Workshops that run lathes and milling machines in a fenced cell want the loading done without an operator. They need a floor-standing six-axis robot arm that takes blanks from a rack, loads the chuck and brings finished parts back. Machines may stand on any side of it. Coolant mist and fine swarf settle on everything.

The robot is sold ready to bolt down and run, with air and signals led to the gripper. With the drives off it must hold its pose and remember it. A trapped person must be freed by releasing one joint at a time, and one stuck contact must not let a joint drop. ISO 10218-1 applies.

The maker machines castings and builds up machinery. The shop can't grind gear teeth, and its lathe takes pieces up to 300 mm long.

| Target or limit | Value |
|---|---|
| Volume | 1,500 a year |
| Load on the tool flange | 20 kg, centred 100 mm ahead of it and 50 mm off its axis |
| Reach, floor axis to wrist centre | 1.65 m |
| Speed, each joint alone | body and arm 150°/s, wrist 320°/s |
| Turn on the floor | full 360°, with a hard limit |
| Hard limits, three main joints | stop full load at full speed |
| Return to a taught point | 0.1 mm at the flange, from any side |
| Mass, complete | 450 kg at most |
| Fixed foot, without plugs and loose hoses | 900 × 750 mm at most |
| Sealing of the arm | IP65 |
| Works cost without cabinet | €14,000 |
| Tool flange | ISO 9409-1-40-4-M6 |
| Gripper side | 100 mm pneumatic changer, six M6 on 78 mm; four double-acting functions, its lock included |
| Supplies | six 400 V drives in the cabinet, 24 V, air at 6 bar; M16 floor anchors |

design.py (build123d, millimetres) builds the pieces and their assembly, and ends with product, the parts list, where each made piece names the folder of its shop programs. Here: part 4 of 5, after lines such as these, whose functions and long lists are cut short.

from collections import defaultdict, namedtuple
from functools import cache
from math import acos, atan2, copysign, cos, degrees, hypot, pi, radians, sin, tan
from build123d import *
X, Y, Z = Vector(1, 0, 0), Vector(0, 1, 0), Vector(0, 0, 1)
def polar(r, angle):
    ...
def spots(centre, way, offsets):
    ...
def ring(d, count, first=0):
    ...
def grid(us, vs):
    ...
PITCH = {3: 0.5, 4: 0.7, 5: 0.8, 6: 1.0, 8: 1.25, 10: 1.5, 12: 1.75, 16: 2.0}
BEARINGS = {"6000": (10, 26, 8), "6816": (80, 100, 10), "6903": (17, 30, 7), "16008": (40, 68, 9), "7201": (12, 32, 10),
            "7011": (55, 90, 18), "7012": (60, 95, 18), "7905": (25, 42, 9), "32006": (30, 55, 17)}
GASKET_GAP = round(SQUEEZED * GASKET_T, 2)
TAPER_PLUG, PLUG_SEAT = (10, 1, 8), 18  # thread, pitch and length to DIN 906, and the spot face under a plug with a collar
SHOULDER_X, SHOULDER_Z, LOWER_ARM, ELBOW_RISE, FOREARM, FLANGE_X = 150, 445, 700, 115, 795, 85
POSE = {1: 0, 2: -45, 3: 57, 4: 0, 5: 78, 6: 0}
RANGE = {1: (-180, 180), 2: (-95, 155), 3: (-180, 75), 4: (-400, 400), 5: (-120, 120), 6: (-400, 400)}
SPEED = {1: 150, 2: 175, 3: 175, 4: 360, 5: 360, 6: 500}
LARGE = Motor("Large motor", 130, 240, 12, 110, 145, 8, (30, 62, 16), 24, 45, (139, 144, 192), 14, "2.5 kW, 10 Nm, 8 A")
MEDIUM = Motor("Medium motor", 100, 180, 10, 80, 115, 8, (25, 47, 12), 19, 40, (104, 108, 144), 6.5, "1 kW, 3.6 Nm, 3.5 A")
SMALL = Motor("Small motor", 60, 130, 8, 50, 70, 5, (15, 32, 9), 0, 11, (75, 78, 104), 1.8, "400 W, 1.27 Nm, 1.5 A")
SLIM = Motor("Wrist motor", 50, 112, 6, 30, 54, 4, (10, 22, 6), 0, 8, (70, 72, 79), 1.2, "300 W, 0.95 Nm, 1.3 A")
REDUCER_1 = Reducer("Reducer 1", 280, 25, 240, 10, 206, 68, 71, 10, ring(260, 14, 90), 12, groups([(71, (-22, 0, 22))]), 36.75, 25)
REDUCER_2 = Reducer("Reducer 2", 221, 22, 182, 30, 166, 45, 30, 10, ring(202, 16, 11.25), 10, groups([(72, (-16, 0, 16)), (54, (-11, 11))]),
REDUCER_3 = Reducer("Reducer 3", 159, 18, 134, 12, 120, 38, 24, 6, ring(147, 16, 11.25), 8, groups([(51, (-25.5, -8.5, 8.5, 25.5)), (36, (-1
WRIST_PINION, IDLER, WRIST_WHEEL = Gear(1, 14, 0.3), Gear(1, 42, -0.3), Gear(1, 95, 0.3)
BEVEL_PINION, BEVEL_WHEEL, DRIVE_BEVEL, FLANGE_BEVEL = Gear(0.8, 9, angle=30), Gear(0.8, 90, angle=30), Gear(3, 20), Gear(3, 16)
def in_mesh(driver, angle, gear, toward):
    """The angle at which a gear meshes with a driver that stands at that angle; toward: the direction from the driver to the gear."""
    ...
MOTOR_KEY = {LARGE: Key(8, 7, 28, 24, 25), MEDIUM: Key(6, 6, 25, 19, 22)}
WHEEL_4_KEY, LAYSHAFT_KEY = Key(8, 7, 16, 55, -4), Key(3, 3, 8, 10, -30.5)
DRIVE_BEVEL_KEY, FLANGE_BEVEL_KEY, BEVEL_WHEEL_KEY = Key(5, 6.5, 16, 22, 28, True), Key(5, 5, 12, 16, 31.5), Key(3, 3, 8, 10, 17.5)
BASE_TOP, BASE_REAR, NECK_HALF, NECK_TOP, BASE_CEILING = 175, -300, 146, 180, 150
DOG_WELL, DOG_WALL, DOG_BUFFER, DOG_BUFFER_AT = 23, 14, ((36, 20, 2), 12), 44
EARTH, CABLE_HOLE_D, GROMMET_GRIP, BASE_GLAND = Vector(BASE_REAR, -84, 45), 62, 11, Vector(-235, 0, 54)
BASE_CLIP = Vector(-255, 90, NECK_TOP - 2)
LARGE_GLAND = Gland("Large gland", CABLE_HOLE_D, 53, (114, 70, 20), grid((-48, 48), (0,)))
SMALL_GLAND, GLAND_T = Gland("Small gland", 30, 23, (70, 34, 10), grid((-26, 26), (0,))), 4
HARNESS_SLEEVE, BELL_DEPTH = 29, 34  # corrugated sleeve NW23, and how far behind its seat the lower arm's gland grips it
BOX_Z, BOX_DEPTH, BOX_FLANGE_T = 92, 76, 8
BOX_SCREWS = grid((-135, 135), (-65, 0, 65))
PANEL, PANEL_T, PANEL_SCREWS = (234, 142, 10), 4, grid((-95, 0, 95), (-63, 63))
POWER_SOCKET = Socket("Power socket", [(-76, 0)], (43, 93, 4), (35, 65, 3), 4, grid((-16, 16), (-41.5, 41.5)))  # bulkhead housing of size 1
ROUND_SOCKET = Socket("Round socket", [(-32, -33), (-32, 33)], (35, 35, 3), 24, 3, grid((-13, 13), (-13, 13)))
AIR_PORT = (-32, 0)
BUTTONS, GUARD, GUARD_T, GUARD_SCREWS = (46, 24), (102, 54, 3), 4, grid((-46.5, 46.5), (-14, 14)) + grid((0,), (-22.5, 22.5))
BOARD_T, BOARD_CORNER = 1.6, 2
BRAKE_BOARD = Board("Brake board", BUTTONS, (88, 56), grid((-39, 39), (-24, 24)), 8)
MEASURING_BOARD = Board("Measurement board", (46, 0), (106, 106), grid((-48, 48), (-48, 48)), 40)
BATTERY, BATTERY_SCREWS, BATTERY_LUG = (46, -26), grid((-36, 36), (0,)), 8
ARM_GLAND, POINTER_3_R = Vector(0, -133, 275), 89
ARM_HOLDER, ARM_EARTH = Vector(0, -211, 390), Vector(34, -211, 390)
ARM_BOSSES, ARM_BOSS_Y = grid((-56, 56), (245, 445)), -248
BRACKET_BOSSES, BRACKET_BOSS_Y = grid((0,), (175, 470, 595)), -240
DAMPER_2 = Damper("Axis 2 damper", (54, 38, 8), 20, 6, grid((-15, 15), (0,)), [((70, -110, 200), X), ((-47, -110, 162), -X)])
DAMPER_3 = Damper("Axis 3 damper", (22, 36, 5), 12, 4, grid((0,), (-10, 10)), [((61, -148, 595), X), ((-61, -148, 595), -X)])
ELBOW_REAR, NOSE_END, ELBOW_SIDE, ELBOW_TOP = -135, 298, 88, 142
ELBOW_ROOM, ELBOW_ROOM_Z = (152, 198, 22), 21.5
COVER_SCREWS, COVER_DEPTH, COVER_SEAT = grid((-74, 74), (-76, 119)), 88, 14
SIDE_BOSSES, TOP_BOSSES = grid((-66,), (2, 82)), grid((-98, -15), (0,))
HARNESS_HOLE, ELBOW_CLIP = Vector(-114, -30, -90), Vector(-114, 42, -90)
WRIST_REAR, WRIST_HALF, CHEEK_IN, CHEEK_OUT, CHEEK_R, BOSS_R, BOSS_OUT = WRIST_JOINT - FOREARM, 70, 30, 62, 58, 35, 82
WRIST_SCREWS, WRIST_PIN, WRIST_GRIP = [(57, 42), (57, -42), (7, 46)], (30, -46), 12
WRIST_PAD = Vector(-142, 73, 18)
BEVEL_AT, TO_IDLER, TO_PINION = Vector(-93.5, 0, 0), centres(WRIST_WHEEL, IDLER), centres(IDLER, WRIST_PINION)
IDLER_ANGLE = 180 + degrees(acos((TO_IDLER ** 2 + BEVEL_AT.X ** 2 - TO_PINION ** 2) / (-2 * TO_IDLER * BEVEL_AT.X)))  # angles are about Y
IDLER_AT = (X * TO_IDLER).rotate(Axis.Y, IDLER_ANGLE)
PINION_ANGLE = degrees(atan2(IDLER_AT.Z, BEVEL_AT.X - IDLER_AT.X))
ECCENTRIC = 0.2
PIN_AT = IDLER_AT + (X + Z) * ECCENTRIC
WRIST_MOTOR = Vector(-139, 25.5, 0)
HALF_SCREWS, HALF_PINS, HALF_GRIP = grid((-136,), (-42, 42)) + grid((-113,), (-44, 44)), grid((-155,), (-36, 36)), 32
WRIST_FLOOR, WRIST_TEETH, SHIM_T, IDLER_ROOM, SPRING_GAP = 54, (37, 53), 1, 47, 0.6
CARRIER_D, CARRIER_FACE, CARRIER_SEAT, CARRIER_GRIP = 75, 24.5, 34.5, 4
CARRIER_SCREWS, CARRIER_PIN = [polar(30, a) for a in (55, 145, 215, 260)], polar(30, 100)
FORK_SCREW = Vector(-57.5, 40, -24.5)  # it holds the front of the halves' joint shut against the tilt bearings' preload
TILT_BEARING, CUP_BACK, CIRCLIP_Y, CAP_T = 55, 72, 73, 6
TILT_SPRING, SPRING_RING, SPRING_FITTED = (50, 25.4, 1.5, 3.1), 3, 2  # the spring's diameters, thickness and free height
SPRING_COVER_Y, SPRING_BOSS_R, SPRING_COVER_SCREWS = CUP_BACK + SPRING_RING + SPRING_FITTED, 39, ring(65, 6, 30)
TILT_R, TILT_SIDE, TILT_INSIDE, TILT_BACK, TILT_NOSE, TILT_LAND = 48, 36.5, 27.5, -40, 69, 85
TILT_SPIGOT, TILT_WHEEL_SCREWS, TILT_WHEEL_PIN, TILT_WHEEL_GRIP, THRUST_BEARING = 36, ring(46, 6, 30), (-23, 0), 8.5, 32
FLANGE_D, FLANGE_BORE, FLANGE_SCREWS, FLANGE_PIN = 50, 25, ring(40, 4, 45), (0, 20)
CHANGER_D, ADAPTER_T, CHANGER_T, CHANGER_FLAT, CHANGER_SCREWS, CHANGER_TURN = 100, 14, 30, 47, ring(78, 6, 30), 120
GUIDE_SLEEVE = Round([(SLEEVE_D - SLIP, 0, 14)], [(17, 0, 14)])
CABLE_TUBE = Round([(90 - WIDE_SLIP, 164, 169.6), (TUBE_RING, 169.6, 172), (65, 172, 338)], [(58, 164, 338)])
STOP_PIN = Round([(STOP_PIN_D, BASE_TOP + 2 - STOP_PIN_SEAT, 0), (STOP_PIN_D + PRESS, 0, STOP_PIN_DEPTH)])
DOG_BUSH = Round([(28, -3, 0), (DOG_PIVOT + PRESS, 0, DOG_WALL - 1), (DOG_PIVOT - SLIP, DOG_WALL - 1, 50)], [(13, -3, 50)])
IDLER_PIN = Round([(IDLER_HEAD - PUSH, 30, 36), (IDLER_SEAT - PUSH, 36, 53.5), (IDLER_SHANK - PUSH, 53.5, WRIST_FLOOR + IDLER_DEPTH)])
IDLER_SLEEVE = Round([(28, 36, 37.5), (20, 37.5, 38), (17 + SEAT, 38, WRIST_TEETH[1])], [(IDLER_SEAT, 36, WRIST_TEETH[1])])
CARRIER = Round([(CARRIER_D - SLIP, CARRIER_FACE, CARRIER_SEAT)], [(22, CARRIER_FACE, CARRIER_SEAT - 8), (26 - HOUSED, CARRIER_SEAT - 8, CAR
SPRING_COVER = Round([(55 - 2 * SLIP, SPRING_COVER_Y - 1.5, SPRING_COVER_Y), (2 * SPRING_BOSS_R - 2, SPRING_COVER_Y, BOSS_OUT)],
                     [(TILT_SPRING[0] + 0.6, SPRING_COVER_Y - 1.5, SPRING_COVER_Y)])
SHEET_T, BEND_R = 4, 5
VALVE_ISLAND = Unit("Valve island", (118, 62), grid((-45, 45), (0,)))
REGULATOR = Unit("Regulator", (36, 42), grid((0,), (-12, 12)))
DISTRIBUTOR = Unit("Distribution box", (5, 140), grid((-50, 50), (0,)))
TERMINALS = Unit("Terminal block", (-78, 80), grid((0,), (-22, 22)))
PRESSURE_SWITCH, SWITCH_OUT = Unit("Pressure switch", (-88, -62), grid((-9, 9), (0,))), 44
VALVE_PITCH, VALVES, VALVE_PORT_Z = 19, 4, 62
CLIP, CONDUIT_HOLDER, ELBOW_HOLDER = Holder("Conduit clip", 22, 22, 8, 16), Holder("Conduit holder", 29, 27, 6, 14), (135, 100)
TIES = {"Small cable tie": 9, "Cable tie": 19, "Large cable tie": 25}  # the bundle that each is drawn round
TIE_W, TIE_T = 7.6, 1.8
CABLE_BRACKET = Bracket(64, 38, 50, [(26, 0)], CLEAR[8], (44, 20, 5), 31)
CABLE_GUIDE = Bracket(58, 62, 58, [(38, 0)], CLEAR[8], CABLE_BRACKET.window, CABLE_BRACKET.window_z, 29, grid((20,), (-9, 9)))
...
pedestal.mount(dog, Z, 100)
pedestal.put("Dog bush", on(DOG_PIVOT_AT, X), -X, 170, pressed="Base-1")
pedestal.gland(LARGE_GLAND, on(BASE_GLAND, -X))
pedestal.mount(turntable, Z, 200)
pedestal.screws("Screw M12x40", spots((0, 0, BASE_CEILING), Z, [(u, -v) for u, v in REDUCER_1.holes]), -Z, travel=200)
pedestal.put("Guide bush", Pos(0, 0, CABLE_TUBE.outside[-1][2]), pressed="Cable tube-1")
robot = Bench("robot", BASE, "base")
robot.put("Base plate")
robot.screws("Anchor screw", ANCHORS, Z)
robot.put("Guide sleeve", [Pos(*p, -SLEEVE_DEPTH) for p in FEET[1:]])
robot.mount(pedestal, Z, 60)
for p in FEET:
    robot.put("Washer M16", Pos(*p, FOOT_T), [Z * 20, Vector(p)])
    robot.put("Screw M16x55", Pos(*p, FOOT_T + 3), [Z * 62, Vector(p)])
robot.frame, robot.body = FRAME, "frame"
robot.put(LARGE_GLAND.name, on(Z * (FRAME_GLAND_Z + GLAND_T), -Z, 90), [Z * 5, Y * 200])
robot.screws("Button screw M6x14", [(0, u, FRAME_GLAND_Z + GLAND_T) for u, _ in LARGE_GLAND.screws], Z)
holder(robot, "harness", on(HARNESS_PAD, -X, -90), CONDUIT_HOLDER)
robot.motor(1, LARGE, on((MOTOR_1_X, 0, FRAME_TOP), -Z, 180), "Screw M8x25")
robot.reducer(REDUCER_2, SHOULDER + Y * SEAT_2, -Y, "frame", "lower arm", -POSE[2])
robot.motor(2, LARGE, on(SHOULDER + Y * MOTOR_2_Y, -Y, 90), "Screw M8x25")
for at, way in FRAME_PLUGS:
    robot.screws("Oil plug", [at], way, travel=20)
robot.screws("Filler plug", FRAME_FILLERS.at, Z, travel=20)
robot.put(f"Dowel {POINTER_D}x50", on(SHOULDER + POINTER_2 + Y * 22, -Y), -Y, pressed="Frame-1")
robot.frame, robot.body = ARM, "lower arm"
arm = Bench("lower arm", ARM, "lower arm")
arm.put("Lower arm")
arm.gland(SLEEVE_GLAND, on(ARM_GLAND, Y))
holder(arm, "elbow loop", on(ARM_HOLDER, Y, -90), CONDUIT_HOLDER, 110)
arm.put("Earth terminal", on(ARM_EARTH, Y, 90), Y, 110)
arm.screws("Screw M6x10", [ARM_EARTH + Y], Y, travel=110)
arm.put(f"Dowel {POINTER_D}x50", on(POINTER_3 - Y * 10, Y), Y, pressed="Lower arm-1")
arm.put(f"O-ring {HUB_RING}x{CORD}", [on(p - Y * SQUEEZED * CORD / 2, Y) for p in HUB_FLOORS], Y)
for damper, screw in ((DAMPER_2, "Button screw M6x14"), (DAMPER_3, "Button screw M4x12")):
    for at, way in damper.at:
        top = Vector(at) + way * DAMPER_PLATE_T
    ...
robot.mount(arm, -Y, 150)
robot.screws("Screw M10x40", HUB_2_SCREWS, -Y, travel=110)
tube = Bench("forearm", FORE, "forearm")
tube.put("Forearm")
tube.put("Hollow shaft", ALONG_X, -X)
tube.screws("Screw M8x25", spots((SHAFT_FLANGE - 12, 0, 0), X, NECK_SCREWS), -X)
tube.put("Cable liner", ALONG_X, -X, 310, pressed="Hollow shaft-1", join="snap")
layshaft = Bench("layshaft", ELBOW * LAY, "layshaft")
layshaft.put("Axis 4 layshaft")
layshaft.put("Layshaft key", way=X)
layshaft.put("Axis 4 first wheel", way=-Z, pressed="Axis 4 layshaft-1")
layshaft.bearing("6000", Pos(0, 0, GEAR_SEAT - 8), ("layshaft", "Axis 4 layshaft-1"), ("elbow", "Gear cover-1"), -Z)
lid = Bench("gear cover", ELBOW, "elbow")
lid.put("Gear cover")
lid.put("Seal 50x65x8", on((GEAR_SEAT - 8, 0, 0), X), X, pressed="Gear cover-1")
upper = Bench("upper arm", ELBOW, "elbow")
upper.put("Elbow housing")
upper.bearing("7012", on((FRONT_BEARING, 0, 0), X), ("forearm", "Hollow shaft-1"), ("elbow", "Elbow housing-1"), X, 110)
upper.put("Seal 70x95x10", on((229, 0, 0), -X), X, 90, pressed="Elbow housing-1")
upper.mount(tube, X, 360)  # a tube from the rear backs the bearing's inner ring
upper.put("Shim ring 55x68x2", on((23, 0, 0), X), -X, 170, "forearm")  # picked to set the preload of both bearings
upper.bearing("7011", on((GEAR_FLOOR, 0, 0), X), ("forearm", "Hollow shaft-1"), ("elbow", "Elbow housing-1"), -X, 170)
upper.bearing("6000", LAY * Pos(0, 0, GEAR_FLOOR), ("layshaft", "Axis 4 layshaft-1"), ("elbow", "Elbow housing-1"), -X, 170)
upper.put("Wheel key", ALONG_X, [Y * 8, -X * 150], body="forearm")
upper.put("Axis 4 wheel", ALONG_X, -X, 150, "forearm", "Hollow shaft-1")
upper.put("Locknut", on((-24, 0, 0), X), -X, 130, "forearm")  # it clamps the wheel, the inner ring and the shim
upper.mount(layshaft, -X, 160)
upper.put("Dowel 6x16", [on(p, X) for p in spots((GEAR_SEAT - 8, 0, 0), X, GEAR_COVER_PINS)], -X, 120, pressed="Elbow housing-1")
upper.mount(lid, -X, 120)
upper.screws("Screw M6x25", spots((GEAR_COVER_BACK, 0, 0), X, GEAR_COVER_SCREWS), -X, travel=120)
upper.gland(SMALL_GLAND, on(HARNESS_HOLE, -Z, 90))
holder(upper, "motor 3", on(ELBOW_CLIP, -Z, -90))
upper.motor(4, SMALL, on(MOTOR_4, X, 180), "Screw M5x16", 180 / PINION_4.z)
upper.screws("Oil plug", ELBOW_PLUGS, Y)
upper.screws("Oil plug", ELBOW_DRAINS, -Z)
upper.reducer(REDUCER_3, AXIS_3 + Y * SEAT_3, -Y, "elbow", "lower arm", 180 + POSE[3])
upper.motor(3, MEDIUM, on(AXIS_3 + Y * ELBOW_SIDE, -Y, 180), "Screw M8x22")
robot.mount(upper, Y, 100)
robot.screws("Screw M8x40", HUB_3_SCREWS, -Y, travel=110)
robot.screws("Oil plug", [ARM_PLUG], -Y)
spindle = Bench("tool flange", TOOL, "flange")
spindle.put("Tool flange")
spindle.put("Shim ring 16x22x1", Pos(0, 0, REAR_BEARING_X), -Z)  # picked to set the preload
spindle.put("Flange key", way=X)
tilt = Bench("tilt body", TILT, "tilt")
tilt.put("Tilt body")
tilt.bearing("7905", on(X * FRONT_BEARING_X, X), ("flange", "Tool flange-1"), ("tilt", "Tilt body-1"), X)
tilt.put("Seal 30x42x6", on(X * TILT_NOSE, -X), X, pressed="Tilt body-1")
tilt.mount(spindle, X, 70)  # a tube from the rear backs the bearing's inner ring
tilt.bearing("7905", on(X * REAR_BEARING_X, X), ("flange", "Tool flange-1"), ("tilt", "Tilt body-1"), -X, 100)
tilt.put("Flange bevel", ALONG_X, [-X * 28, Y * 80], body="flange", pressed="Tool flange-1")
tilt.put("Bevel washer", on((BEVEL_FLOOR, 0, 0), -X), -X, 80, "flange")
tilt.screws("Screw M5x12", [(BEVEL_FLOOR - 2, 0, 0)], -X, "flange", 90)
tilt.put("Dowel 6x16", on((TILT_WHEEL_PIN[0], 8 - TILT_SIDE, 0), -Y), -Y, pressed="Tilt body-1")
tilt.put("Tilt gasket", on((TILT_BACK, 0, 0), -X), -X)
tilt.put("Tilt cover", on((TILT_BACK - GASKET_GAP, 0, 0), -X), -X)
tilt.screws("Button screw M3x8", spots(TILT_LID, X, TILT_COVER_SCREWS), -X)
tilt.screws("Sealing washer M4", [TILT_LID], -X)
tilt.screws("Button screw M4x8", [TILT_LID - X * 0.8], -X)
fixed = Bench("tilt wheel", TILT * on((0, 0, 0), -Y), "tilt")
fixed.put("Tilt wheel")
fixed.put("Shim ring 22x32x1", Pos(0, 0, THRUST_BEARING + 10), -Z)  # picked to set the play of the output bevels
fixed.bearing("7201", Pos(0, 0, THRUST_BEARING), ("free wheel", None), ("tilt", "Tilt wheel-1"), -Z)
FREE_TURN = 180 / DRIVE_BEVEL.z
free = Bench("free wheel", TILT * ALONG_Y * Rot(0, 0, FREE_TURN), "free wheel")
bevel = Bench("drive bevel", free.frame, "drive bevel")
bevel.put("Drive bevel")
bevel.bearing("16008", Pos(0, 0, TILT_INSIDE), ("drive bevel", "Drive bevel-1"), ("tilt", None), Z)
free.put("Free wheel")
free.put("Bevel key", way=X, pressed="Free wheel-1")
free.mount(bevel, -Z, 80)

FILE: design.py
def wrist_half(axis, piece, frame, wheel, wheel_angle):
    """One half with its gear train and motor, in mesh with an output wheel at that angle. It lies open on its inner side while
    the idler is set against the wheel in its bearing, and then the bevel wheel against the motor."""
    n, housing, shaft_body, idler_body = axis - 4, f"{piece}-1", f"pinion shaft {axis}", f"idler {axis}"
    idler_angle = in_mesh(WRIST_WHEEL, wheel_angle, IDLER, IDLER_ANGLE)
    pinion_angle = in_mesh(IDLER, idler_angle, WRIST_PINION, PINION_ANGLE)

    idler = Bench(idler_body, frame * on(IDLER_AT, Y), "forearm")
    idler.put("Idler", Rot(0, 0, idler_angle), body=idler_body)
    idler.bearing("6903", Pos(0, 0, 38), ("forearm", f"Idler sleeve-{n}"), (idler_body, f"Idler-{n}"), -Z)
    idler.put("Shim ring 17x24x1", Pos(0, 0, 45))
    idler.bearing("6903", Pos(0, 0, 46), ("forearm", f"Idler sleeve-{n}"), (idler_body, f"Idler-{n}"), Z)
    idler.put("Idler sleeve", way=-Z)

    shaft, turn, pinion = Bench(shaft_body, frame * on(BEVEL_AT, Y), shaft_body), Rot(0, 0, pinion_angle), f"Wrist pinion shaft-{n}"
    carrier = shaft.put("Bearing carrier", body="forearm")
    shaft.bearing("6000", Pos(0, 0, CARRIER_SEAT - 8), (shaft_body, pinion), ("forearm", carrier), Z)
    shaft.put("Wrist pinion shaft", turn)

    half, hub = Bench(f"wrist half {axis}", frame, "forearm"), BEVEL_AT + Y * (WRIST_MOTOR.Y - BEVEL_GEARS["Bevel wheel"].hub[1])
    half.put(piece)
    half.put("Dowel 6x16", on(*under_carrier([CARRIER_PIN], CARRIER_SEAT + 8), -Y), -Y, pressed=housing)
    half.put("Shim ring 12x18x1", on(IDLER_AT + X * ECCENTRIC + Y * WRIST_FLOOR, -Y), -Y)
    half.put("Disc spring", on(BEVEL_AT + Y * (WRIST_FLOOR + 8), Y), -Y, 70)
    half.bearing("6000", on(BEVEL_AT + Y * WRIST_FLOOR, Y), (shaft_body, pinion), ("forearm", None), -Y)  # it floats, on a spring that preloads both
    half.mount(idler, [BEVEL_AT - IDLER_AT, -Y * 60], 0)
    half.put("Idler pin", on(PIN_AT, Y, 90), -Y, 70)
    half.mount(shaft, -Y, 70)
    half.screws("Screw M5x12", under_carrier(CARRIER_SCREWS, CARRIER_SEAT - CARRIER_GRIP), -Y)
    half.mount(wheel, -Y, 90)
    half.put("Seal 85x100x6", on(Y * CHEEK_IN, Y), -Y, 90, pressed=housing)
    if wheel is fixed:
        half.mount(tilt, -Y, 90)
        half.screws("Screw M5x16", [p.rotate(Axis.Y, wheel_angle) for p in spots(Y * (TILT_SIDE + TILT_WHEEL_GRIP), Y, TILT_WHEEL_SCREWS)], Y, "tilt")
        half.bearing("32006", on(Y * TILT_BEARING, Y), ("tilt", "Tilt wheel-1"), ("forearm", housing), Y)
        half.put("Shim ring 45x55x1", on(Y * CUP_BACK, Y), Y)
        half.put("Circlip", on(Y * CIRCLIP_Y, Y), Y, pressed=housing, join="snap")
        half.put("Sealing cap", on(Y * (BOSS_OUT - CAP_T), Y), Y, pressed=housing)
    else:
        half.bearing("32006", on(Y * TILT_BEARING, Y), ("free wheel", "Free wheel-1"), ("forearm", housing), Y)  # its cup slides under 0.5 kN
    half.screws("Set screw M6x6", [PIN_AT + Y * (IDLER_PIN.outside[0][1] - 6)], -Y)
    half.motor(axis, SLIM, on(WRIST_MOTOR, X), "Screw M4x12", 180 - (pinion_angle * BEVEL_WHEEL.z - 180) / BEVEL_PINION.z)
    keyed = on(BEVEL_AT, Y) * turn
    half.put("Shim", keyed, -Y, body=shaft_body)
    half.put("Pinion shaft key", keyed, [Vector(heading(keyed, X * 10)), -Y * 60], body=shaft_body)
    half.put("Bevel wheel", keyed * on(Z * WRIST_MOTOR.Y, -Z), -Y, body=shaft_body, pressed=pinion)  # drawn on by the end thread, and off by its own two
    half.screws("Pinion shaft washer", [hub], -Y, shaft_body)
    half.screws("Screw M4x12", [hub - Y * 2], -Y, shaft_body)
    return half


wrist = wrist_half(5, "Right wrist half", WRIST * Rot(180, 0, 0), fixed, -POSE[5])
left = wrist_half(6, "Left wrist half", WRIST, free, POSE[5] + FREE_TURN)
wrist.put("Dowel 6x16", [on(p, -Y) for p in spots(Y * 8, Y, HALF_PINS)], -Y, pressed="Right wrist half-1")
wrist.screws("Oil plug", [WRIST_DRAIN], Z, travel=20)
wrist.frame = WRIST
wrist.mount(left, Y, 100)
wrist.screws("Screw M6x45", spots(Y * HALF_GRIP, Y, HALF_SCREWS), Y, travel=100)
wrist.screws("Screw M5x50", [FORK_SCREW], Y, travel=100)
wrist.screws("Oil plug", [WRIST_PLUG], Y)
wrist.put("Shim ring 45x55x3", on(Y * CUP_BACK, Y), Y)
wrist.put("Tilt spring", on(Y * (CUP_BACK + SPRING_RING), Y), Y)
wrist.put("Spring cover", ALONG_Y, Y)
wrist.screws("Button screw M4x16", spots(Y * BOSS_OUT, Y, SPRING_COVER_SCREWS), Y)
for (u, v), housing in zip(both_halves([WRIST_PIN]), ("Left wrist half-1", "Right wrist half-1")):
    wrist.put("Dowel 6x16", on((WRIST_REAR + 9, u, v), -X), -X, pressed=housing)
robot.frame, robot.body = FORE, "forearm"
robot.mount(wrist, X, 120)
for way in (Z, -Z):
    robot.put("Screw M6x25", [on(p, -X) for p in FOREARM_SCREWS if p.dot(way) > 0], [-X * 30, way * 20, Y * 400])

# Covers and electronics
robot.frame, robot.body = ELBOW, "elbow"
robot.put("Elbow gasket", on((ELBOW_REAR, 0, ELBOW_ROOM_Z), -X), -X)
robot.put("Elbow cover", on((ELBOW_REAR - GASKET_GAP, 0, ELBOW_ROOM_Z), -X), -X)
robot.screws("Screw M5x25", spots((ELBOW_REAR - GASKET_GAP - COVER_SEAT, 0, 0), X, COVER_SCREWS), -X, travel=110)

PANEL_X = BASE_REAR - 2 * GASKET_GAP - BOX_DEPTH - PANEL_T
PANEL_AT = BASE * on((PANEL_X, 0, BOX_Z), X)
panel = Bench("panel", PANEL_AT, "base")
panel.put("Connector panel")
for socket in (POWER_SOCKET, ROUND_SOCKET):
    panel.put(socket.name, [Pos(*p) for p in socket.at], -Z)
    panel.screws(f"Button screw M{socket.screw}x8", spots((0, 0, -3), Z, shifted(socket.screws, *socket.at)), -Z)
panel.put("Air port", Pos(*AIR_PORT), -Z)
panel.put("Air port nut", Pos(*AIR_PORT, PANEL_T))
panel.put("Battery", Pos(*BATTERY, PANEL_T))
panel.screws("Sealing washer M3", spots((*BATTERY, 0), Z, BATTERY_SCREWS), -Z)
panel.screws("Button screw M3x10", spots((*BATTERY, -0.5), Z, BATTERY_SCREWS), -Z)
for board, place in ((BRAKE_BOARD, Pos(0, 0, BOARD_T) * Rot(0, 180, 0)), (MEASURING_BOARD, Pos())):
    panel.put(f"Standoff M3x{board.rise}", [Pos(*p) for p in shifted(board.holes, board.at)], -Z, pressed="Connector panel-1")
    panel.put(board.name, Pos(*board.at, board.rise) * place)
    panel.screws("Button screw M3x6", spots((*board.at, board.rise + BOARD_T), Z, board.holes), Z)
panel.put("Button membrane", on((*BUTTONS, 0), -Z), -Z)
panel.put("Button guard", on((*BUTTONS, -GASKET_GAP), -Z), -Z)
panel.screws("Button screw M3x10", spots((*BUTTONS, -GASKET_GAP - GUARD_T), Z, GUARD_SCREWS), -Z)
robot.frame, robot.body = BASE, "base"
robot.put("Earth terminal", on(EARTH, -X), -X)
robot.screws("Screw M6x10", [EARTH - X], -X)
robot.put("Box gasket", on((BASE_REAR, 0, BOX_Z), -X), -X)
robot.put("Connector box", on((BASE_REAR - GASKET_GAP, 0, BOX_Z), -X), -X)
robot.screws("Screw M6x20", spots((BASE_REAR - GASKET_GAP - BOX_FLANGE_T, 0, BOX_Z), X, BOX_SCREWS), -X, travel=100)
robot.put("Panel gasket", on((BASE_REAR - GASKET_GAP - BOX_DEPTH, 0, BOX_Z), -X), -X)
robot.mount(panel, -X, 80)
robot.screws("Screw M5x12", spots((PANEL_X, 0, BOX_Z), X, PANEL_SCREWS), -X)

# Valve group and dress pack
DECK = ELBOW_TOP + SHEET_T
valves = Bench("valve group", ELBOW, "elbow")
valves.put("Valve plate")
for unit in UNITS:
    valves.unit([(name, "elbow", Pos(*unit.at, DECK)) for name in [unit.name] + ["Regulator knob"] * (unit is REGULATOR)], Z, 40)
    valves.screws("Screw M4x10", spots((*unit.at, ELBOW_TOP), Z, unit.screws), -Z, travel=30)
holder(valves, "elbow", on((ELBOW_HOLDER[0], -ELBOW_SIDE - SHEET_T, ELBOW_HOLDER[1]), -Y, -20), CONDUIT_HOLDER)
valves.screws("Nut M6", spots(-Y * ELBOW_SIDE, Y, [ELBOW_HOLDER]), Y, travel=20)
holder(robot, "base", on(BASE_CLIP, Z, -75))
robot.frame, robot.body = FRAME, "frame"
holder(robot, "frame", on(FRAME_CLIP, -Y, 8))
robot.frame, robot.body = ARM, "lower arm"
for k, p in enumerate(spots(Y * ARM_BOSS_Y, Y, ARM_BOSSES[:2])):
    holder(robot, f"arm {k + 1}", on(p, -Y, 90))
low, middle, high = spots(Y * BRACKET_BOSS_Y, Y, BRACKET_BOSSES)
robot.put("Cable guide", on(low, -Y, -90) * Pos(-CABLE_GUIDE.foot_holes[0][0], 0), -Y)
robot.put("Cable bracket", on(high, -Y, 90) * Pos(-CABLE_BRACKET.foot_holes[0][0], 0), -Y)
robot.put("Cable coupling", on(middle, -Y), -Y)
robot.screws("Button screw M8x16", [low - Y * SHEET_T, middle - Y * 4, high - Y * SHEET_T], -Y)
robot.frame, robot.body = ELBOW, "elbow"
robot.mount(valves, Z, 170)
robot.screws("Button screw M8x16", spots((0, 0, DECK), Z, TOP_BOSSES), Z)
robot.screws("Button screw M8x16", spots(-Y * (ELBOW_SIDE + SHEET_T), Y, SIDE_BOSSES), -Y)
robot.frame, robot.body = WRIST, "forearm"
holder(robot, "wrist", on(WRIST_PAD, Y, -52), CONDUIT_HOLDER)

robot.frame, robot.body = TOOL * Pos(0, 0, FLANGE_X), "flange"
robot.put("Dowel 6x16", Pos(*FLANGE_PIN, -8), pressed="Tool flange-1")
robot.put("Tool adapter")
robot.screws("Screw M6x16", spots((0, 0, ADAPTER_T - 8.5), Z, FLANGE_SCREWS), Z)
robot.frame = CHANGER = robot.frame * Pos(0, 0, ADAPTER_T) * Rot(0, 0, CHANGER_TURN)
robot.put("Tool changer")
robot.screws("Screw M6x30", spots((0, 0, CHANGER_T - 10), Z, CHANGER_SCREWS), Z)
ARMLET = on(CHANGER_MODULE[1] + Y * TOOL_BRACKET.foot_holes[0][0], X, 180)
robot.put("Tool bracket", ARMLET, X)
robot.screws("Screw M5x12", [p + X * SHEET_T for p in CHANGER_MODULE], X)
holder(robot, "tool", ARMLET * on((0, 0, TOOL_BRACKET.window_z), -X, 125), CONDUIT_HOLDER)
robot.put("Nut M6", ARMLET * on((SHEET_T, 0, TOOL_BRACKET.window_z), X), -Y, 20)


# ---------------------------------------------------------------- cables

def via(body, *points, frame=None):
    """Points of a cable on a body, each a place or (place, direction)."""
    frame = frame or LINKS[body]
    return [(body, Vector(point(frame, p[0])), Vector(heading(frame, p[1])).normalized()) if isinstance(p, tuple) and len(p) == 2
            else (body, Vector(point(frame, p)), None) for p in points]


def directed(route):
    chords = [(b[1] - a[1]).normalized() for a, b in zip(route, route[1:])]
    return [(body, p, (chords[max(k - 1, 0)] + chords[min(k, len(chords) - 1)]).normalized() if way is None else way) for k, (body, p, way) in enumerate(route)]


def strand(route, u, v):
    """One cable of a bundle, set off by u and v from the bundle's middle."""
    side, out = Y + Z * 0.01, []
    for body, p, way in directed(route):
        if out and (turn := out[-1][2].cross(way)).length > 1e-6:
            side = side.rotate(Axis((0, 0, 0), turn), out[-1][2].get_angle(way))
        side = (side - way * side.dot(way)).normalized()
        out.append((body, p + side * u + way.cross(side) * v, way))
    return out


def cable(d, finish, route):
    return {"d": d, "finish": finish, "through": [[body, [round(c, 2) for c in p], [round(c, 4) for c in way]] for body, p, way in directed(route)]}


def held(name, reach=22):
    body, frame = HOLDERS[name]
    return via(body, (-X * reach, X), (X * reach, X), frame=frame)


def to_motor(axis, k):
    motor, body, frame = MOTORS[axis]
    places, way = motor_sockets(motor)
    return via(body, (places[k], -way), frame=frame)


# Axis 1 twists the harness between the glands on the base and on the frame
RISER = via("base", (BASE_GLAND - X * 8, X), ((-90, 0, BASE_GLAND.Z), X), ((0, 0, 147), Z)) + via("frame", ((0, 0, 362), Z))
# The loops at the shoulder and the elbow run in sleeves, and keep three diameters' radius over their axes' ranges. The first has 820 between
# its grips and needs 750 at +155 degrees; the second has 730, and swings out of the arm's front corner before the elbow's flank comes by
SHOULDER_LOOP = directed(held("harness", 24) + via("frame", (-23, 34, 569), (-127, 158, 607), (-195, 168, 625), (-249, 132, 644), (-266, 67, 660), (-234, 0, 667), (-82, -77, 651))
                         + via("lower arm", *[(ARM_GLAND - Y * depth, -Y) for depth in (BELL_DEPTH, BELL_DEPTH + 8)]))
ELBOW_LOOP = directed(held("elbow loop", 24) + via("lower arm", (-12, -160, 482), (-36, -89, 520), (-64, 40, 513))
                      + via("elbow", (84, 99, -270), (27, 122, -257), (-35, 105, -238), (-93, 24, -197), (HARNESS_HOLE - Z * 20, Z)))[:-1]
INTO_ARM = RISER + SHOULDER_LOOP + via("lower arm", (0, -197, 284), (0, -206, 306), (0, -194, 338))
ARM_RUN = INTO_ARM + ELBOW_LOOP
ELBOW_RUN = ARM_RUN + via("elbow", (HARNESS_HOLE - Z * 20, Z), (HARNESS_HOLE + Z * 17, Z))
# A loop under the elbow cover takes up the twist of axis 4, and lets the wrist be drawn off until its plugs are free
WRIST_RUN = ELBOW_RUN + via("elbow", (-113, -44, 20), (-150, -46, 68), (-194, -32, 36), (-160, -10, -2), ((-48, 0, 0), X)) + via("forearm", ((450, 0, 0), X))
RUNS = {1: RISER + via("frame", (-10, 45, 427), (0, 123, 493), ((-50, 188, 544), -X)), 2: RISER + via("frame", (-14, 80, 416), (-20, 200, 435)),
        3: ARM_RUN, 4: ELBOW_RUN + via("elbow", (-140, 14, -32)), 5: WRIST_RUN, 6: WRIST_RUN}
LAYS = {1: ((17, -2), (14, -9.5)), 2: ((-17, -2), (-14, -9.5)), 3: ((-7.5, -2.5), (-7.5, 4)), 4: ((-3, -7.5), (3, -8)), 5: ((8, 2.5), (8, -3.5)), 6: ((3.5, 7.5), (-2.5, 8.5))}
AIR_LAY, EARTH_LAY = (1.5, -1.5), (-3, 3.5)
MOTOR_3_RUN = directed(ELBOW_LOOP[-1:] + via("elbow", (-108, -13, -154), (-113, -6, -125)) + held("motor 3") + via("elbow", (-100, 160, -170), (-60, 210, -234)))[1:]
BRANCHES = {(3, 0): strand(MOTOR_3_RUN, -5, 3), (3, 1): strand(MOTOR_3_RUN, 0, -6)}
POWER_D = {1: 9, 2: 9, 3: 7, 4: 6, 5: 6, 6: 6}
RESOLVER_PLUGS = grid((-30, 0, 30), (-45, 45))
BRAKE_PLUGS = {"brakes": (12, -23), "release": (-11, -23)}
BOARD_PLUGS = {"link": (-44, -14), "battery": (-44, 16)}
BOARD_TOP = MEASURING_BOARD.rise + BOARD_T


def on_panel(*points):
    return via("base", *points, frame=PANEL_AT)


def on_board(at):
    return Vector(*MEASURING_BOARD.at, BOARD_TOP) + Vector(at)


def backward(route):
    return [(body, p, -way) for body, p, way in route[::-1]]


# Loops in the base's neck, from the gland to the panel, let the panel come out by 150 with every plug in
POWER_LOOP = via("base", (-289, 46, 129), (-285, 86, 112), (-287, 96, 90), (-292, 88, 67), (-298, 52, 52), (-278, 13, 54))
RESOLVER_LOOP = via("base", ((-290, 46, 90), X), (-240, 44, 106), (-214, 72, 112), (-221, 106, 91), (-269, 101, 59))


def service_loop(u, v):
    return backward(strand(backward(directed(POWER_LOOP + RISER[:1])), u, -v)[1:])


BATTERY_RUN = on_panel(((BATTERY[0] - 28, BATTERY[1], 12), -X), ((-18, -10, 34), Z), ((-20, 14, 56), Z), (-9, 15, 67),
                       (on_board(BOARD_PLUGS["battery"]) + Z * 14, -Z), (on_board(BOARD_PLUGS["battery"]), -Z))
HARNESS = [
    cable(8, "#1e6fd9 plastic", on_panel(((*AIR_PORT, 14), Z)) + service_loop(*AIR_LAY) + strand(ARM_RUN, *AIR_LAY) + strand(MOTOR_3_RUN[:4], 5, 3)
          + via("elbow", (-85, 135, -70), (10, 150, -5), (80, 182, 70), (88, 184, 130), (84, 146, 184), (35, 104, 174), (-22, 94, 166), (-30, 58, 162))
          + via("elbow", ((REGULATOR.at[0] - 24, REGULATOR.at[1], DECK + 15), X))),
    *[cable(POWER_D[n], "black rubber", on_panel(((POWER_SOCKET.at[0][0] - 5, 10 * n - 35, 14), Z)) + service_loop(*LAYS[n][0]) + strand(run, *LAYS[n][0])
            + BRANCHES.get((n, 0), []) + to_motor(n, 0)) for n, run in RUNS.items()],
    *[cable(5, "black rubber", on_panel((on_board(RESOLVER_PLUGS[n - 1]), Z)) + strand(RESOLVER_LOOP, *ring(11, 6)[n - 1])
            + service_loop(*LAYS[n][1])[-2:] + strand(run, *LAYS[n][1]) + BRANCHES.get((n, 1), []) + to_motor(n, 1)) for n, run in RUNS.items()],
    cable(4, "grey rubber", on_panel(((*ROUND_SOCKET.at[0], 14), Z), ((*ROUND_SOCKET.at[0], 58), Z), (-15, -23.5, 78), (on_board(BOARD_PLUGS["link"]) + Z * 16, -Z), (on_board(BOARD_PLUGS["link"]), -Z))),
    *[cable(1.5, finish, strand(BATTERY_RUN, u, 0)) for u, finish in ((-1.25, "red rubber"), (1.25, "black rubber"))],
    cable(4, "#9ac31c plastic", on_panel(((-66, -26, 14), Z)) + via("base", (-305, -92, 76), (-240, -100, 78), (-218, -96, 50), (-250, -72, 28), (-290, -36, 30),
                                                                    (EARTH + Vector(-3.2, 20, 0), -Y))),  # earth
    cable(4, "#9ac31c plastic", on_panel(((-66, 26, 14), Z)) + service_loop(*EARTH_LAY) + strand(INTO_ARM, *EARTH_LAY)[:-1]
          + via("lower arm", (ARM_EARTH + Vector(0, 3.2, -20), Z))),  # earth of the lower arm
    *[cable(d, "grey rubber", on_panel(((-66, v, 14), Z), ((-48, v, high), X), ((plug[0] - 20, v / 2, high), X), ((*plug, BRAKE_BOARD.rise + BOARD_T), -Z)))
      for d, v, high, plug in zip((6, 4), (14, -4), (31, 28), shifted(BRAKE_PLUGS.values(), BRAKE_BOARD.at))],
    *[cable(HARNESS_SLEEVE, "black plastic", loop) for loop in (SHOULDER_LOOP, ELBOW_LOOP)],
]

# The dress pack has the slack that the cell's moves need, and the controller's limits are set to them while it is on.
# The hose slides in its clips, and its tail on the floor is long enough for the whole turn of axis 1.
WINDOW_Y = BRACKET_BOSS_Y - CABLE_BRACKET.window_z
UNDER_NOSE = {1: [(225, -45, -122), (195, 70, -100)], -1: [(290, -95, -92), (410, -35, -150), (470, 50, -165), (350, 125, -100)]}
ARM_LEADS = directed(via("lower arm", ((0, WINDOW_Y, 570), Z), (56, -258, 620), (112, -215, 596), (146, -150, 572)))
FRAME_LEADS = directed(via("frame", ((10, 62, 408), Y), (-20, 150, 350), (-105, 145, 262), (-178, 30, 250), (-178, -100, 278), (-88, -202, 304),
                           (-28, -224, 316), (24, -237, 324), (85, -252, 332)))
CUSTOMER = []
for side, finish in ((1, "#e2541c rubber"), (-1, "black rubber")):
    rise = service_loop(7 * side, -18) + strand(RISER, 7 * side, -18)
    wrap = strand(FRAME_LEADS, 0, 6.5 * side)
    CUSTOMER += [
        cable(13, finish, on_panel(((ROUND_SOCKET.at[1][0] + 5 * side, ROUND_SOCKET.at[1][1], 14), Z)) + rise + wrap
              + via("lower arm", (-48 + 7 * side, -274, -40 - 7 * side), (-10 + 9 * side, WINDOW_Y, 35), ((9 * side, WINDOW_Y, 215), Z), ((19 * side, BRACKET_BOSS_Y - 26, middle.Z - 62), Z))),
        cable(13, finish, via("lower arm", ((19 * side, BRACKET_BOSS_Y - 26, middle.Z + 62), Z), ((11 * side, WINDOW_Y, 570), Z)) + strand(ARM_LEADS, 0, -6.5 * side)[1:]
              + via("elbow", *UNDER_NOSE[side]) + via("elbow", (130, 150 - 8 * side, -10 + 6 * side), ((DISTRIBUTOR.at[0] + 12 * side, 208, DECK - 41), Z))
              + via("elbow", ((DISTRIBUTOR.at[0] + 12 * side, DISTRIBUTOR.at[1] + 16, DECK + 11), -Y))),
    ]
CUSTOMER.append(cable(CLIP.d - 1, "black plastic", via("base", (-120, 740, -14), (-265, 470, -12), (-305, 300, 90)) + held("base") + via("frame", (-215, -70, 268), (-135, -165, 280)) + held("frame")
                      + via("frame", (105, -210, 335)) + via("lower arm", (-58, -258, -20), (-52, -270, 90)) + held("arm 1") + held("arm 2")
                      + via("lower arm", (-56, -282, 555), (-2, -288, 640), (84, -238, 648), (138, -165, 606))
                      + via("elbow", (235, -95, -66), (335, -35, -112), (375, 50, -125), (290, 140, -75), (175, 205, 35), (128, 205, 128),
                            *[((VALVE_ISLAND.at[0], VALVE_ISLAND.at[1] + y, DECK + 13), -Y) for y in (90, 31)])))

CONDUIT = cable(CONDUIT_HOLDER.d, "black plastic", held("elbow", 30) + via("elbow", (243, -118, 35), (341, -105, -74), (445, -70, -199))
                + via("forearm", (525, -20, -280), (580, 55, -262), (595, 98, -150), (603, 102, -50)) + held("wrist", 30)
                + via("forearm", (716, 95, 115), (777, 70, 178), (853, 20, 208)) + via("flange", (915, -50, 182), (942, -100, 100), (928, -124, 12), frame=FORE) + held("tool", 30))

AIR_LOOP = via("elbow", (97, 82, 272), (48, 102, 294), (-26, 93, 296), (-82, 68, 272), (-108, 30, 237), (-101, -10, 203), (-66, -58, 194), (4, -102, 156)) + held("elbow", 30)[:1]
SPARE_TURN = strand(AIR_LOOP[:6], 6, 3) + via("elbow", (-52, -44, 182), (2, -40, 190), (44, -14, 227), (52, 36, 268), (14, 84, 290))  # one tube is longer
TOOL_EXIT, TUBE_LAYS = held("tool", 30)[1:], [(0, 0)] + ring(14, 7)


def coil(r, z, start, end, drop):
    """Points round the tool changer."""
    count = abs(end - start) // 45
    return via("flange", *[(*polar(r, start + (end - start) * k / count), z + drop * k / count) for k in range(count + 1)], frame=CHANGER)


def to_changer(angle, z):
    """A port in the changer's side."""
    return via("flange", ((*polar(CHANGER_D / 2, angle), z), (*polar(-1, angle - 35), 0)), frame=CHANGER)


def on_unit(unit, at, way):
    return via("elbow", (Vector(*unit.at, DECK) + Vector(at), way))


TOOL_TUBES = directed(TOOL_EXIT + coil(76, 20, 85, 220, -10))
VALVE_LEADS = directed(via("elbow", ((95, -86, 158), -X), (27, -62, 157), (2, 10, 164), (-2, 75, 200)))

TUBES = [
    cable(8, "#1e6fd9 plastic", on_unit(REGULATOR, (24, 0, 15), X) + on_unit(VALVE_ISLAND, (-53, REGULATOR.at[1] - VALVE_ISLAND.at[1], 15), X)),
    *[cable(6, "#1e6fd9 plastic", on_unit(VALVE_ISLAND, (*port, VALVE_PORT_Z), Z) + (strand(AIR_LOOP, *lay) if any(lay) else SPARE_TURN + AIR_LOOP[2:]))
      for port, lay in zip(grid(VALVE_X, (-10, 10)), TUBE_LAYS)],
    *[cable(6, "#1e6fd9 plastic", strand(TOOL_TUBES, *lay) + to_changer(262 + 14 * (k % 3), 6 + 9 * (k // 3))) for k, lay in enumerate(TUBE_LAYS)],
    cable(7, "black rubber", strand(TOOL_EXIT, -9, 0) + coil(86, 90, 80, 980, -44) + to_changer(1050, 18)),
    *[cable(4, "grey plastic", on_unit(VALVE_ISLAND, (x, -90, 40), -Y) + strand(via("elbow", ((x / 2 + 140, -72, 172), -Y - X * 0.3)) + VALVE_LEADS, *lay)
            + via("elbow", (DISTRIBUTOR.at[0] + 0.8 * port, 120, 222)) + on_unit(DISTRIBUTOR, (port, 0, 44), -Z)) for x, port, lay in zip(VALVE_X, DISTRIBUTOR_X, ring(6, 4))],
    cable(4, "white plastic", on_unit(PRESSURE_SWITCH, (0, 30 - SWITCH_OUT, 20), Y) + via("elbow", (-55, -22, 158), (15, -14, 153)) + on_unit(REGULATOR, (0, -19, 15), Y)),
    cable(4, "black rubber", on_unit(PRESSURE_SWITCH, (-10, 18 - SWITCH_OUT, 25), Y) + via("elbow", (-95, -5, 172)) + on_unit(TERMINALS, (0, -33, 20), Y)),
    cable(5, "black rubber", on_unit(TERMINALS, (0, 33, 20), Y) + via("elbow", (-77, 145, 180), (-92, 176, 176), (-106, 156, 163)) + on_unit(DISTRIBUTOR, (-66, 0, 11), X)),
    *[cable(3, "white plastic", on_unit(TERMINALS, (13, 28 - 8 * k, 30), Z) + via("elbow", (-48 + 5 * k, 108 - 7 * k, 215 + 4 * k), (port + 2, 96, 185))
            + on_unit(DISTRIBUTOR, (port, -16, 11), Y)) for k, port in enumerate((-32, -20, 14, 26))],
    cable(7, "black rubber", via("lower arm", ((0, BRACKET_BOSS_Y - 14, middle.Z + 20), Z), ((0, WINDOW_Y, 578), Z), (50, -262, 636), (120, -190, 614))
          + via("elbow", (185, -122, -18), (111, -125, 30), (0, -140, 62), (-40, -135, 107), (-18, -125, 146), (40, -120, 140)) + strand(held("elbow", 30)[:1], -9, 0)),
]

TIED = {"Cable tie": [directed(AIR_LOOP)[k] for k in (2, 4, 6, 7)] + TOOL_TUBES[1::3], "Small cable tie": VALVE_LEADS, "Large cable tie": ARM_LEADS[1:3] + FRAME_LEADS[7:8]}
for name, places in TIED.items():
    robot.steps.append({"put": [new_copy(name, body, on(at, way)) for body, at, way in places], "in_place": "tied"})


# ---------------------------------------------------------------- pieces

WHITE, PALE_RUBBER, STEEL, GEAR_STEEL = "#ecebe6 paint", "#d8d8d4 rubber", "steel", "case-hardening steel 16MnCr5"
TURNED = {  # shape, material, finish
    "Guide sleeve": (GUIDE_SLEEVE, "steel C45", "blackened steel"), "Cable tube": (CABLE_TUBE, "steel C45", STEEL),
    "Stop pin": (STOP_PIN, "alloy steel 42CrMo4", "blackened steel"), "Dog bush": (DOG_BUSH, "alloy steel 42CrMo4", "blackened steel"),
    "Idler pin": (IDLER_PIN, "alloy steel 42CrMo4", STEEL), "Idler sleeve": (IDLER_SLEEVE, "alloy steel 42CrMo4", STEEL),
    "Bearing carrier": (CARRIER, "steel C45", STEEL), "Shim": (SHIM, "steel C45", STEEL), "Spring cover": (SPRING_COVER, "aluminium 6061-T6", WHITE),
}
FLAT = {
    "Box gasket": (BOX_GASKET, "rubber NBR", "black rubber"), "Panel gasket": (PANEL_GASKET, "rubber NBR", "black rubber"),
    "Elbow gasket": (ELBOW_GASKET, "rubber NBR", PALE_RUBBER), "Tilt gasket": (TILT_GASKET, "rubber NBR", PALE_RUBBER),
    "Button membrane": (MEMBRANE, "rubber NBR", "black rubber"),
    "Button guard": (GUARD_PLATE, "structural steel S355", "black paint"), "Tilt cover": (TILT_COVER_PLATE, "steel DC01", WHITE),
    "Dog buffer": (DOG_BUFFER, "rubber NBR", "black rubber"),
    **{f"{damper.name} plate": (damper_plate(damper), "structural steel S355", "zinc steel") for damper in (DAMPER_2, DAMPER_3)},
}
MADE = {  # material, finish
    "Base plate": ("mild steel S235", "#d3d7d4 paint"), "Stop dog": ("alloy steel 42CrMo4", WHITE), "Connector panel": ("structural steel S355", "black paint"),
    **dict.fromkeys(("Base", "Frame", "Lower arm", "Forearm", "Tilt body"), ("ductile iron", WHITE)),
    **dict.fromkeys(("Elbow housing", "Elbow cover", "Right wrist half", "Left wrist half"), ("aluminium A356", WHITE)),
    "Connector box": ("aluminium A356", "black paint"), "Gear cover": ("aluminium 6061-T6", "aluminium"),
    "Hollow shaft": ("alloy steel 42CrMo4", STEEL), "Tool flange": ("alloy steel 42CrMo4", "nickel"), "Tool adapter": ("aluminium 7075-T6", "#55585a anodised aluminium"),
    **dict.fromkeys(SPUR_GEARS | BEVEL_GEARS, (GEAR_STEEL, STEEL)),
    **dict.fromkeys(("Valve plate", "Cable bracket", "Cable guide"), ("stainless steel 304", "stainless steel")), "Tool bracket": ("structural steel S355", "black paint"),
    **dict.fromkeys((DAMPER_2.name, DAMPER_3.name), ("rubber NBR", "black rubber")),
    **dict.fromkeys((BRAKE_BOARD.name, MEASURING_BOARD.name), ("FR4", "green plastic")),
    **{name: row[1:] for name, row in (TURNED | FLAT).items()},
}
MOTOR_PARTS = {"case": (0.2, WHITE), "stator": (0.4, "copper"), "rotor": (0.2, STEEL), "brake": (0.12, "blackened steel"),
               "resolver": (0.02, "brass"), "cover": (0.04, WHITE), "bearing": (0.01, STEEL)}  # share of the mass, finish
PAINTED_OVER = ("Screw M10x40", "Screw M8x40", "Screw M6x30", "Screw M6x25")  # at the reducers, the hubs and the wrist, with the finished arm
KEYS = {"Large motor key": MOTOR_KEY[LARGE], "Medium motor key": MOTOR_KEY[MEDIUM], "Wheel key": WHEEL_4_KEY, "Layshaft key": LAYSHAFT_KEY,
        "Bevel key": DRIVE_BEVEL_KEY, "Flange key": FLANGE_BEVEL_KEY, "Pinion shaft key": BEVEL_WHEEL_KEY}


def tapped(d, points, way, depth):
    return [{"male": False, "d": d, "pitch": PITCH[d], "from": list(Vector(p)), "to": list(Vector(p) - way * depth)} for p in points]


def bought(name, finish=STEEL, material="steel", **more):
    return {"bought": name, "finish": finish, "material": material, **more}


def reducer_name(reducer):
    return f"cycloidal reducer {reducer.flange_d} mm, {reducer.ratio}:1, with main bearings, output seal and input gear"


def bought_pieces():
    pieces = {}
    for name in PLACES:
        kind, size = name.rsplit(" ", 1) if " " in name else (name, "")
        if standard := {"Screw": "ISO4762", "Button screw": "ISO7380", "Set screw": "ISO4026", "Dowel": "ISO2338", "Washer": "ISO7089", "Nut": "ISO4032"}.get(kind):
            pieces[name] = {"bought": f"{standard} {size}", "material": "steel", "finish": WHITE if name in PAINTED_OVER else "zinc steel"}
        elif kind == "Seal":
            pieces[name] = bought(f"radial lip seal {size} FKM", "black rubber", "rubber FKM")
        elif kind == "O-ring":
            pieces[name] = bought(f"ORING {size}", "black rubber", "rubber NBR")
        elif kind == "Shim ring":
            pieces[name] = bought(f"shim ring DIN 988 {size}")
    for board in (BRAKE_BOARD, MEASURING_BOARD):
        pieces[f"Standoff M3x{board.rise}"] = bought(f"blind self-clinching standoff M3, {board.rise} long", "zinc steel", threads=tapped(3, [Z * board.rise], Z, 6.5))
    for code, (d, big, width) in BEARINGS.items():
        kind = {"1": "ball", "6": "ball", "7": "angular contact ball", "3": "tapered roller"}[code[0]]
        pieces |= {f"Bearing {code} {side}": bought(f"{kind} bearing {code}, {d}x{big}x{width}") for side in ("inner", "outer")}
    for motor in (LARGE, MEDIUM, SMALL, SLIM):
        sold_as = f"AC servo motor {motor.square} mm, 400 V, {motor.rating}, with {'bevel pinion, ' * (motor is SLIM)}shaft seal, resolver, 24 V brake and locking plugs with cable grips"
        for part, (share, finish) in MOTOR_PARTS.items():
            pieces[f"{motor.name} {part}"] = bought(sold_as, finish, grams=round(1000 * share * motor.kg))
        if motor.shaft:
            pieces[f"{motor.name} rotor"]["threads"] = tapped(6, [(0, 0, motor.reach)], Z, 18)
    pieces[f"{SMALL.name} rotor"]["threads"] = tapped(4, [SET_SCREW + X * 4.5], X, 4.5)
    for r, gear in ((REDUCER_1, "centre gear"), (REDUCER_2, "input gear"), (REDUCER_3, "input gear")):
        pieces[f"{r.name} case"] = bought(reducer_name(r), WHITE, grams=round(400 * r.kg))
        pieces[f"{r.name} output"] = bought(reducer_name(r), grams=round(600 * r.kg), threads=tapped(r.screw, spots((0, 0, r.output_z), Z, r.holes), Z, 2 * r.screw))
        pieces[f"{r.name} O-ring"] = bought(reducer_name(r), "black rubber", "rubber NBR")
        pieces[f"{r.name} {gear}"] = bought(reducer_name(r))
    for unit, name, finish, grams in ((VALVE_ISLAND, "valve island, four 5/2 solenoid valves 24 V 1 W", "#dedede plastic", 750),
                                      (REGULATOR, "air regulator G1/4", "aluminium", 140), (DISTRIBUTOR, "M12 distribution box 24 V, 4 ports", "white plastic", 150),
                                      (TERMINALS, "three-level terminal block 24 V", "#c9b79c plastic", 120), (PRESSURE_SWITCH, "digital pressure sensor 24 V", "white plastic", 45)):
        pieces[unit.name] = bought(name, finish, "aluminium", grams=grams, threads=tapped(4, spots((0, 0, 0), Z, unit.screws), -Z, 9))
    pieces |= {name: bought(f"key DIN {6888 if k.woodruff else 6885} {k.w}x{k.h}x{k.length}") for name, k in KEYS.items()}
    return pieces | {
        "Anchor screw": bought("floor anchor screw M16", "blackened steel", hosted=True),  # its length in the floor is left off
        "Regulator knob": bought("air regulator G1/4", "black plastic", "acetal (POM)", grams=40),
        "Oil plug": bought("sealing plug M10 with collar and bonded seal", "zinc steel", threads=[{"male": True, "d": 10, "pitch": 1.5, "from": [0, 0, 0], "to": [0, 0, -8]}]),
        "Filler plug": bought("socket plug with taper thread DIN 906 M10x1, coated with sealant", "zinc steel",
                              threads=[{"male": True, "d": TAPER_PLUG[0], "pitch": TAPER_PLUG[1], "from": [0, 0, 0], "to": [0, 0, -TAPER_PLUG[2]]}]),
        "Locknut": bought("prevailing-torque shaft nut M55x2, 75x11", threads=[{"male": False, "d": 55, "pitch": 2, "from": [0, 0, 0], "to": [0, 0, 11]}]),
        "Pinion washer": bought("shaft end washer 6.4x32x3"), "Bevel washer": bought("shaft end washer 5.3x24x2"), "Pinion shaft washer": bought("shaft end washer 4.3x16x2"),
        "Circlip": bought("circlip DIN 472 55x2", "blackened steel", "spring steel", flexible=True),
        "Disc spring": bought("disc spring for ball bearings 25.7x14.3x0.4", "blackened steel", "spring steel", flexible=True),
        "Tilt spring": bought("disc spring DIN 2093 {}x{}x{}, free height {}".format(*TILT_SPRING), "blackened steel", "spring steel"),
        "Sealing cap": bought("sealing cap VK 55x6", WHITE, "rubber NBR"),
        "Power socket": bought("modular panel connector size 10 B with gasket, 6 poles 40 A, 20 poles 10 A and earth", "grey paint", "aluminium", grams=160),
        "Round socket": bought("circular panel connector with gasket, 12 poles, IP67", "nickel", "aluminium", grams=35),
        "Air port": bought("bulkhead push-in fitting 8 mm, M14x1", "nickel", "brass", threads=[{"male": True, "d": 14, "pitch": 1, "from": [0, 0, 0], "to": [0, 0, 14]}]),
        "Air port nut": bought("bulkhead nut M14x1", "nickel", "brass", threads=[{"male": False, "d": 14, "pitch": 1, "from": [0, 0, 0], "to": [0, 0, 4]}]),
        "Battery": bought("primary lithium battery pack 3.6 V 7.2 Ah, with protection, in a case with threaded inserts", "blue plastic", "ABS", grams=70,
                          threads=tapped(3, spots((0, 0, 0), Z, BATTERY_SCREWS), -Z, BATTERY_LUG)),
        **{f"Sealing washer M{d}": {"bought": f"NYLON M{d}", "finish": "white plastic"} for d in (3, 4)},
        "Earth terminal": bought("crimp ring terminal M6, 2.5 mm2", "nickel", "copper"),
        "Large grommet": bought(f"split membrane grommet for a {CABLE_HOLE_D} mm hole", "black rubber", "rubber NBR"),
        **{g.name: bought(f"split flanged cable gland with strain relief, for a {g.hole} mm hole", "black plastic", "PA6") for g in (LARGE_GLAND, SMALL_GLAND)},
        **{name: bought(f"cable tie {TIE_W} mm", "black plastic", "PA6") for name in TIES},
        "Cable liner": bought("flanged cable protection tube 38x1.5", "white plastic", "PA6"),
        "Sleeve gland": bought("split flanged conduit gland NW23 with bell mouth", "black plastic", "PA6"),
        "Guide bush": bought("ribbed tube end bushing 58 mm", "black plastic", "PA6"),
        "Conduit holder": bought("conduit holder NW23", "black plastic", "PA6"), "Conduit clip": bought("conduit holder NW17", "black plastic", "PA6"),
        "Cable coupling": bought("twin M23 cable coupling with holder", "black plastic", "PA6", grams=220),
        "Tool changer": bought("pneumatic tool changer 100 mm, robot side", "aluminium", "aluminium", grams=900, threads=tapped(5, CHANGER_MODULE, X, 9)),
    }


def hinge(name, parent, child, frame, at, axis, **more):
    return {"name": name, "type": "hinge", "on": parent, "moves": child, "at": point(frame, at), "axis": heading(frame, axis), **more}


def main_axis(n, parent, child, frame, at, axis):
    return hinge(f"axis {n}", parent, child, frame, at, axis, range=[end - POSE[n] for end in RANGE[n]])


def braked(running):
    """The other axes stand on their brakes while this one runs."""
    return {"after": {f"axis {n}": 0 for n in POSE if n != running}}


def spindle_joint(name, parent, frame, at, axis):
    return hinge(name, parent, name, frame, at, axis)


def couple(follows, drive, ratio, follower, driver, **more):
    return {"follows": follows, "drive": drive, "ratio": ratio, "between": [follower, driver], **more}


def servo(n, copy, rated, peak, **more):
    name = MOTORS[n][0].name
    return {"joint": f"axis {n}", "by": [f"{name} stator-{copy}", f"{name} rotor-{copy}"], "rated": rated, "peak": peak, "speed": SPEED[n], "brake": True, **more}


def move(seconds, *angles):
    return {"move": {f"axis {n}": angle - POSE[n] for n, angle in enumerate(angles, 1)}, "seconds": seconds}


def dowelled(centre, way, pins, zone):
    """The reamed holes of a pair of dowels, in a joint face that looks along way."""
    return {"features": [{"at": list(p - way * 4), "size": "H7", "position": zone} for p in spots(centre, way, pins)]}


def copies(name, shape):
    return [place * shape for place in PLACES[name]]


if __name__ == "__main__":
    assembly = Compound(children=[
        *copies("Frame", make_frame()),  # Frame
        *copies("Stop pin", make_turned(STOP_PIN)),  # Stop pin
        *copies("Base", make_base()),  # Base
        *copies("Cable tube", make_turned(CABLE_TUBE)),  # Cable tube
        *copies("Stop dog", make_stop_dog()),  # Stop dog
        *copies("Dog bush", make_turned(DOG_BUSH)),  # Dog bush
        *copies("Dog buffer", make_plate(*DOG_BUFFER)),  # Dog buffer
        *copies("Base plate", make_base_plate()),  # Base plate
        *copies("Guide sleeve", make_turned(GUIDE_SLEEVE)),  # Guide sleeve
        *copies("Axis 1 pinion", make_spur_gear(*SPUR_GEARS["Axis 1 pinion"])),  # Axis 1 pinion
        *copies("Lower arm", make_lower_arm()),  # Lower arm
        *copies("Axis 2 damper", make_damper(DAMPER_2)),  # Axis 2 damper
        *copies("Axis 2 damper plate", make_plate(*damper_plate(DAMPER_2))),  # Axis 2 damper plate
        *copies("Axis 3 damper", make_damper(DAMPER_3)),  # Axis 3 damper
        *copies("Axis 3 damper plate", make_plate(*damper_plate(DAMPER_3))),  # Axis 3 damper plate
        *copies("Forearm", make_forearm()),  # Forearm
        *copies("Hollow shaft", make_hollow_shaft()),  # Hollow shaft
        *copies("Axis 4 layshaft", make_spur_gear(*SPUR_GEARS["Axis 4 layshaft"])),  # Axis 4 layshaft
        *copies("Axis 4 first wheel", make_spur_gear(*SPUR_GEARS["Axis 4 first wheel"])),  # Axis 4 first wheel
        *copies("Gear cover", make_gear_cover()),  # Gear cover
        *copies("Elbow housing", make_elbow_housing()),  # Elbow housing
        *copies("Axis 4 wheel", make_spur_gear(*SPUR_GEARS["Axis 4 wheel"])),  # Axis 4 wheel
        *copies("Axis 4 pinion", make_spur_gear(*SPUR_GEARS["Axis 4 pinion"])),  # Axis 4 pinion
        *copies("Tool flange", make_tool_flange()),  # Tool flange
        *copies("Free wheel", make_spur_gear(*SPUR_GEARS["Free wheel"])),  # Free wheel
        *copies("Drive bevel", make_bevel_gear(BEVEL_GEARS["Drive bevel"])),  # Drive bevel
        *copies("Tilt body", make_tilt_body()),  # Tilt body
        *copies("Flange bevel", make_bevel_gear(BEVEL_GEARS["Flange bevel"])),  # Flange bevel
        *copies("Tilt wheel", make_spur_gear(*SPUR_GEARS["Tilt wheel"])),  # Tilt wheel
        *copies("Tilt gasket", make_plate(*TILT_GASKET)),  # Tilt gasket
        *copies("Tilt cover", make_tilt_cover()),  # Tilt cover
        *copies("Idler", make_spur_gear(*SPUR_GEARS["Idler"])),  # Idler
        *copies("Wrist pinion shaft", make_spur_gear(*SPUR_GEARS["Wrist pinion shaft"])),  # Wrist pinion shaft
        *copies("Bevel wheel", make_bevel_gear(BEVEL_GEARS["Bevel wheel"])),  # Bevel wheel
        *copies("Shim", make_turned(SHIM)),  # Shim
        *copies("Right wrist half", make_right_wrist_half()),  # Right wrist half
        *copies("Idler pin", make_idler_pin()),  # Idler pin
        *copies("Idler sleeve", make_idler_sleeve()),  # Idler sleeve
        *copies("Bearing carrier", make_bearing_carrier()),  # Bearing carrier
        *copies("Spring cover", make_spring_cover()),  # Spring cover
        *copies("Left wrist half", make_left_wrist_half()),  # Left wrist half
        *copies("Elbow gasket", make_plate(*ELBOW_GASKET)),  # Elbow gasket
        *copies("Elbow cover", make_elbow_cover()),  # Elbow cover
        *copies("Connector panel", make_connector_panel()),  # Connector panel
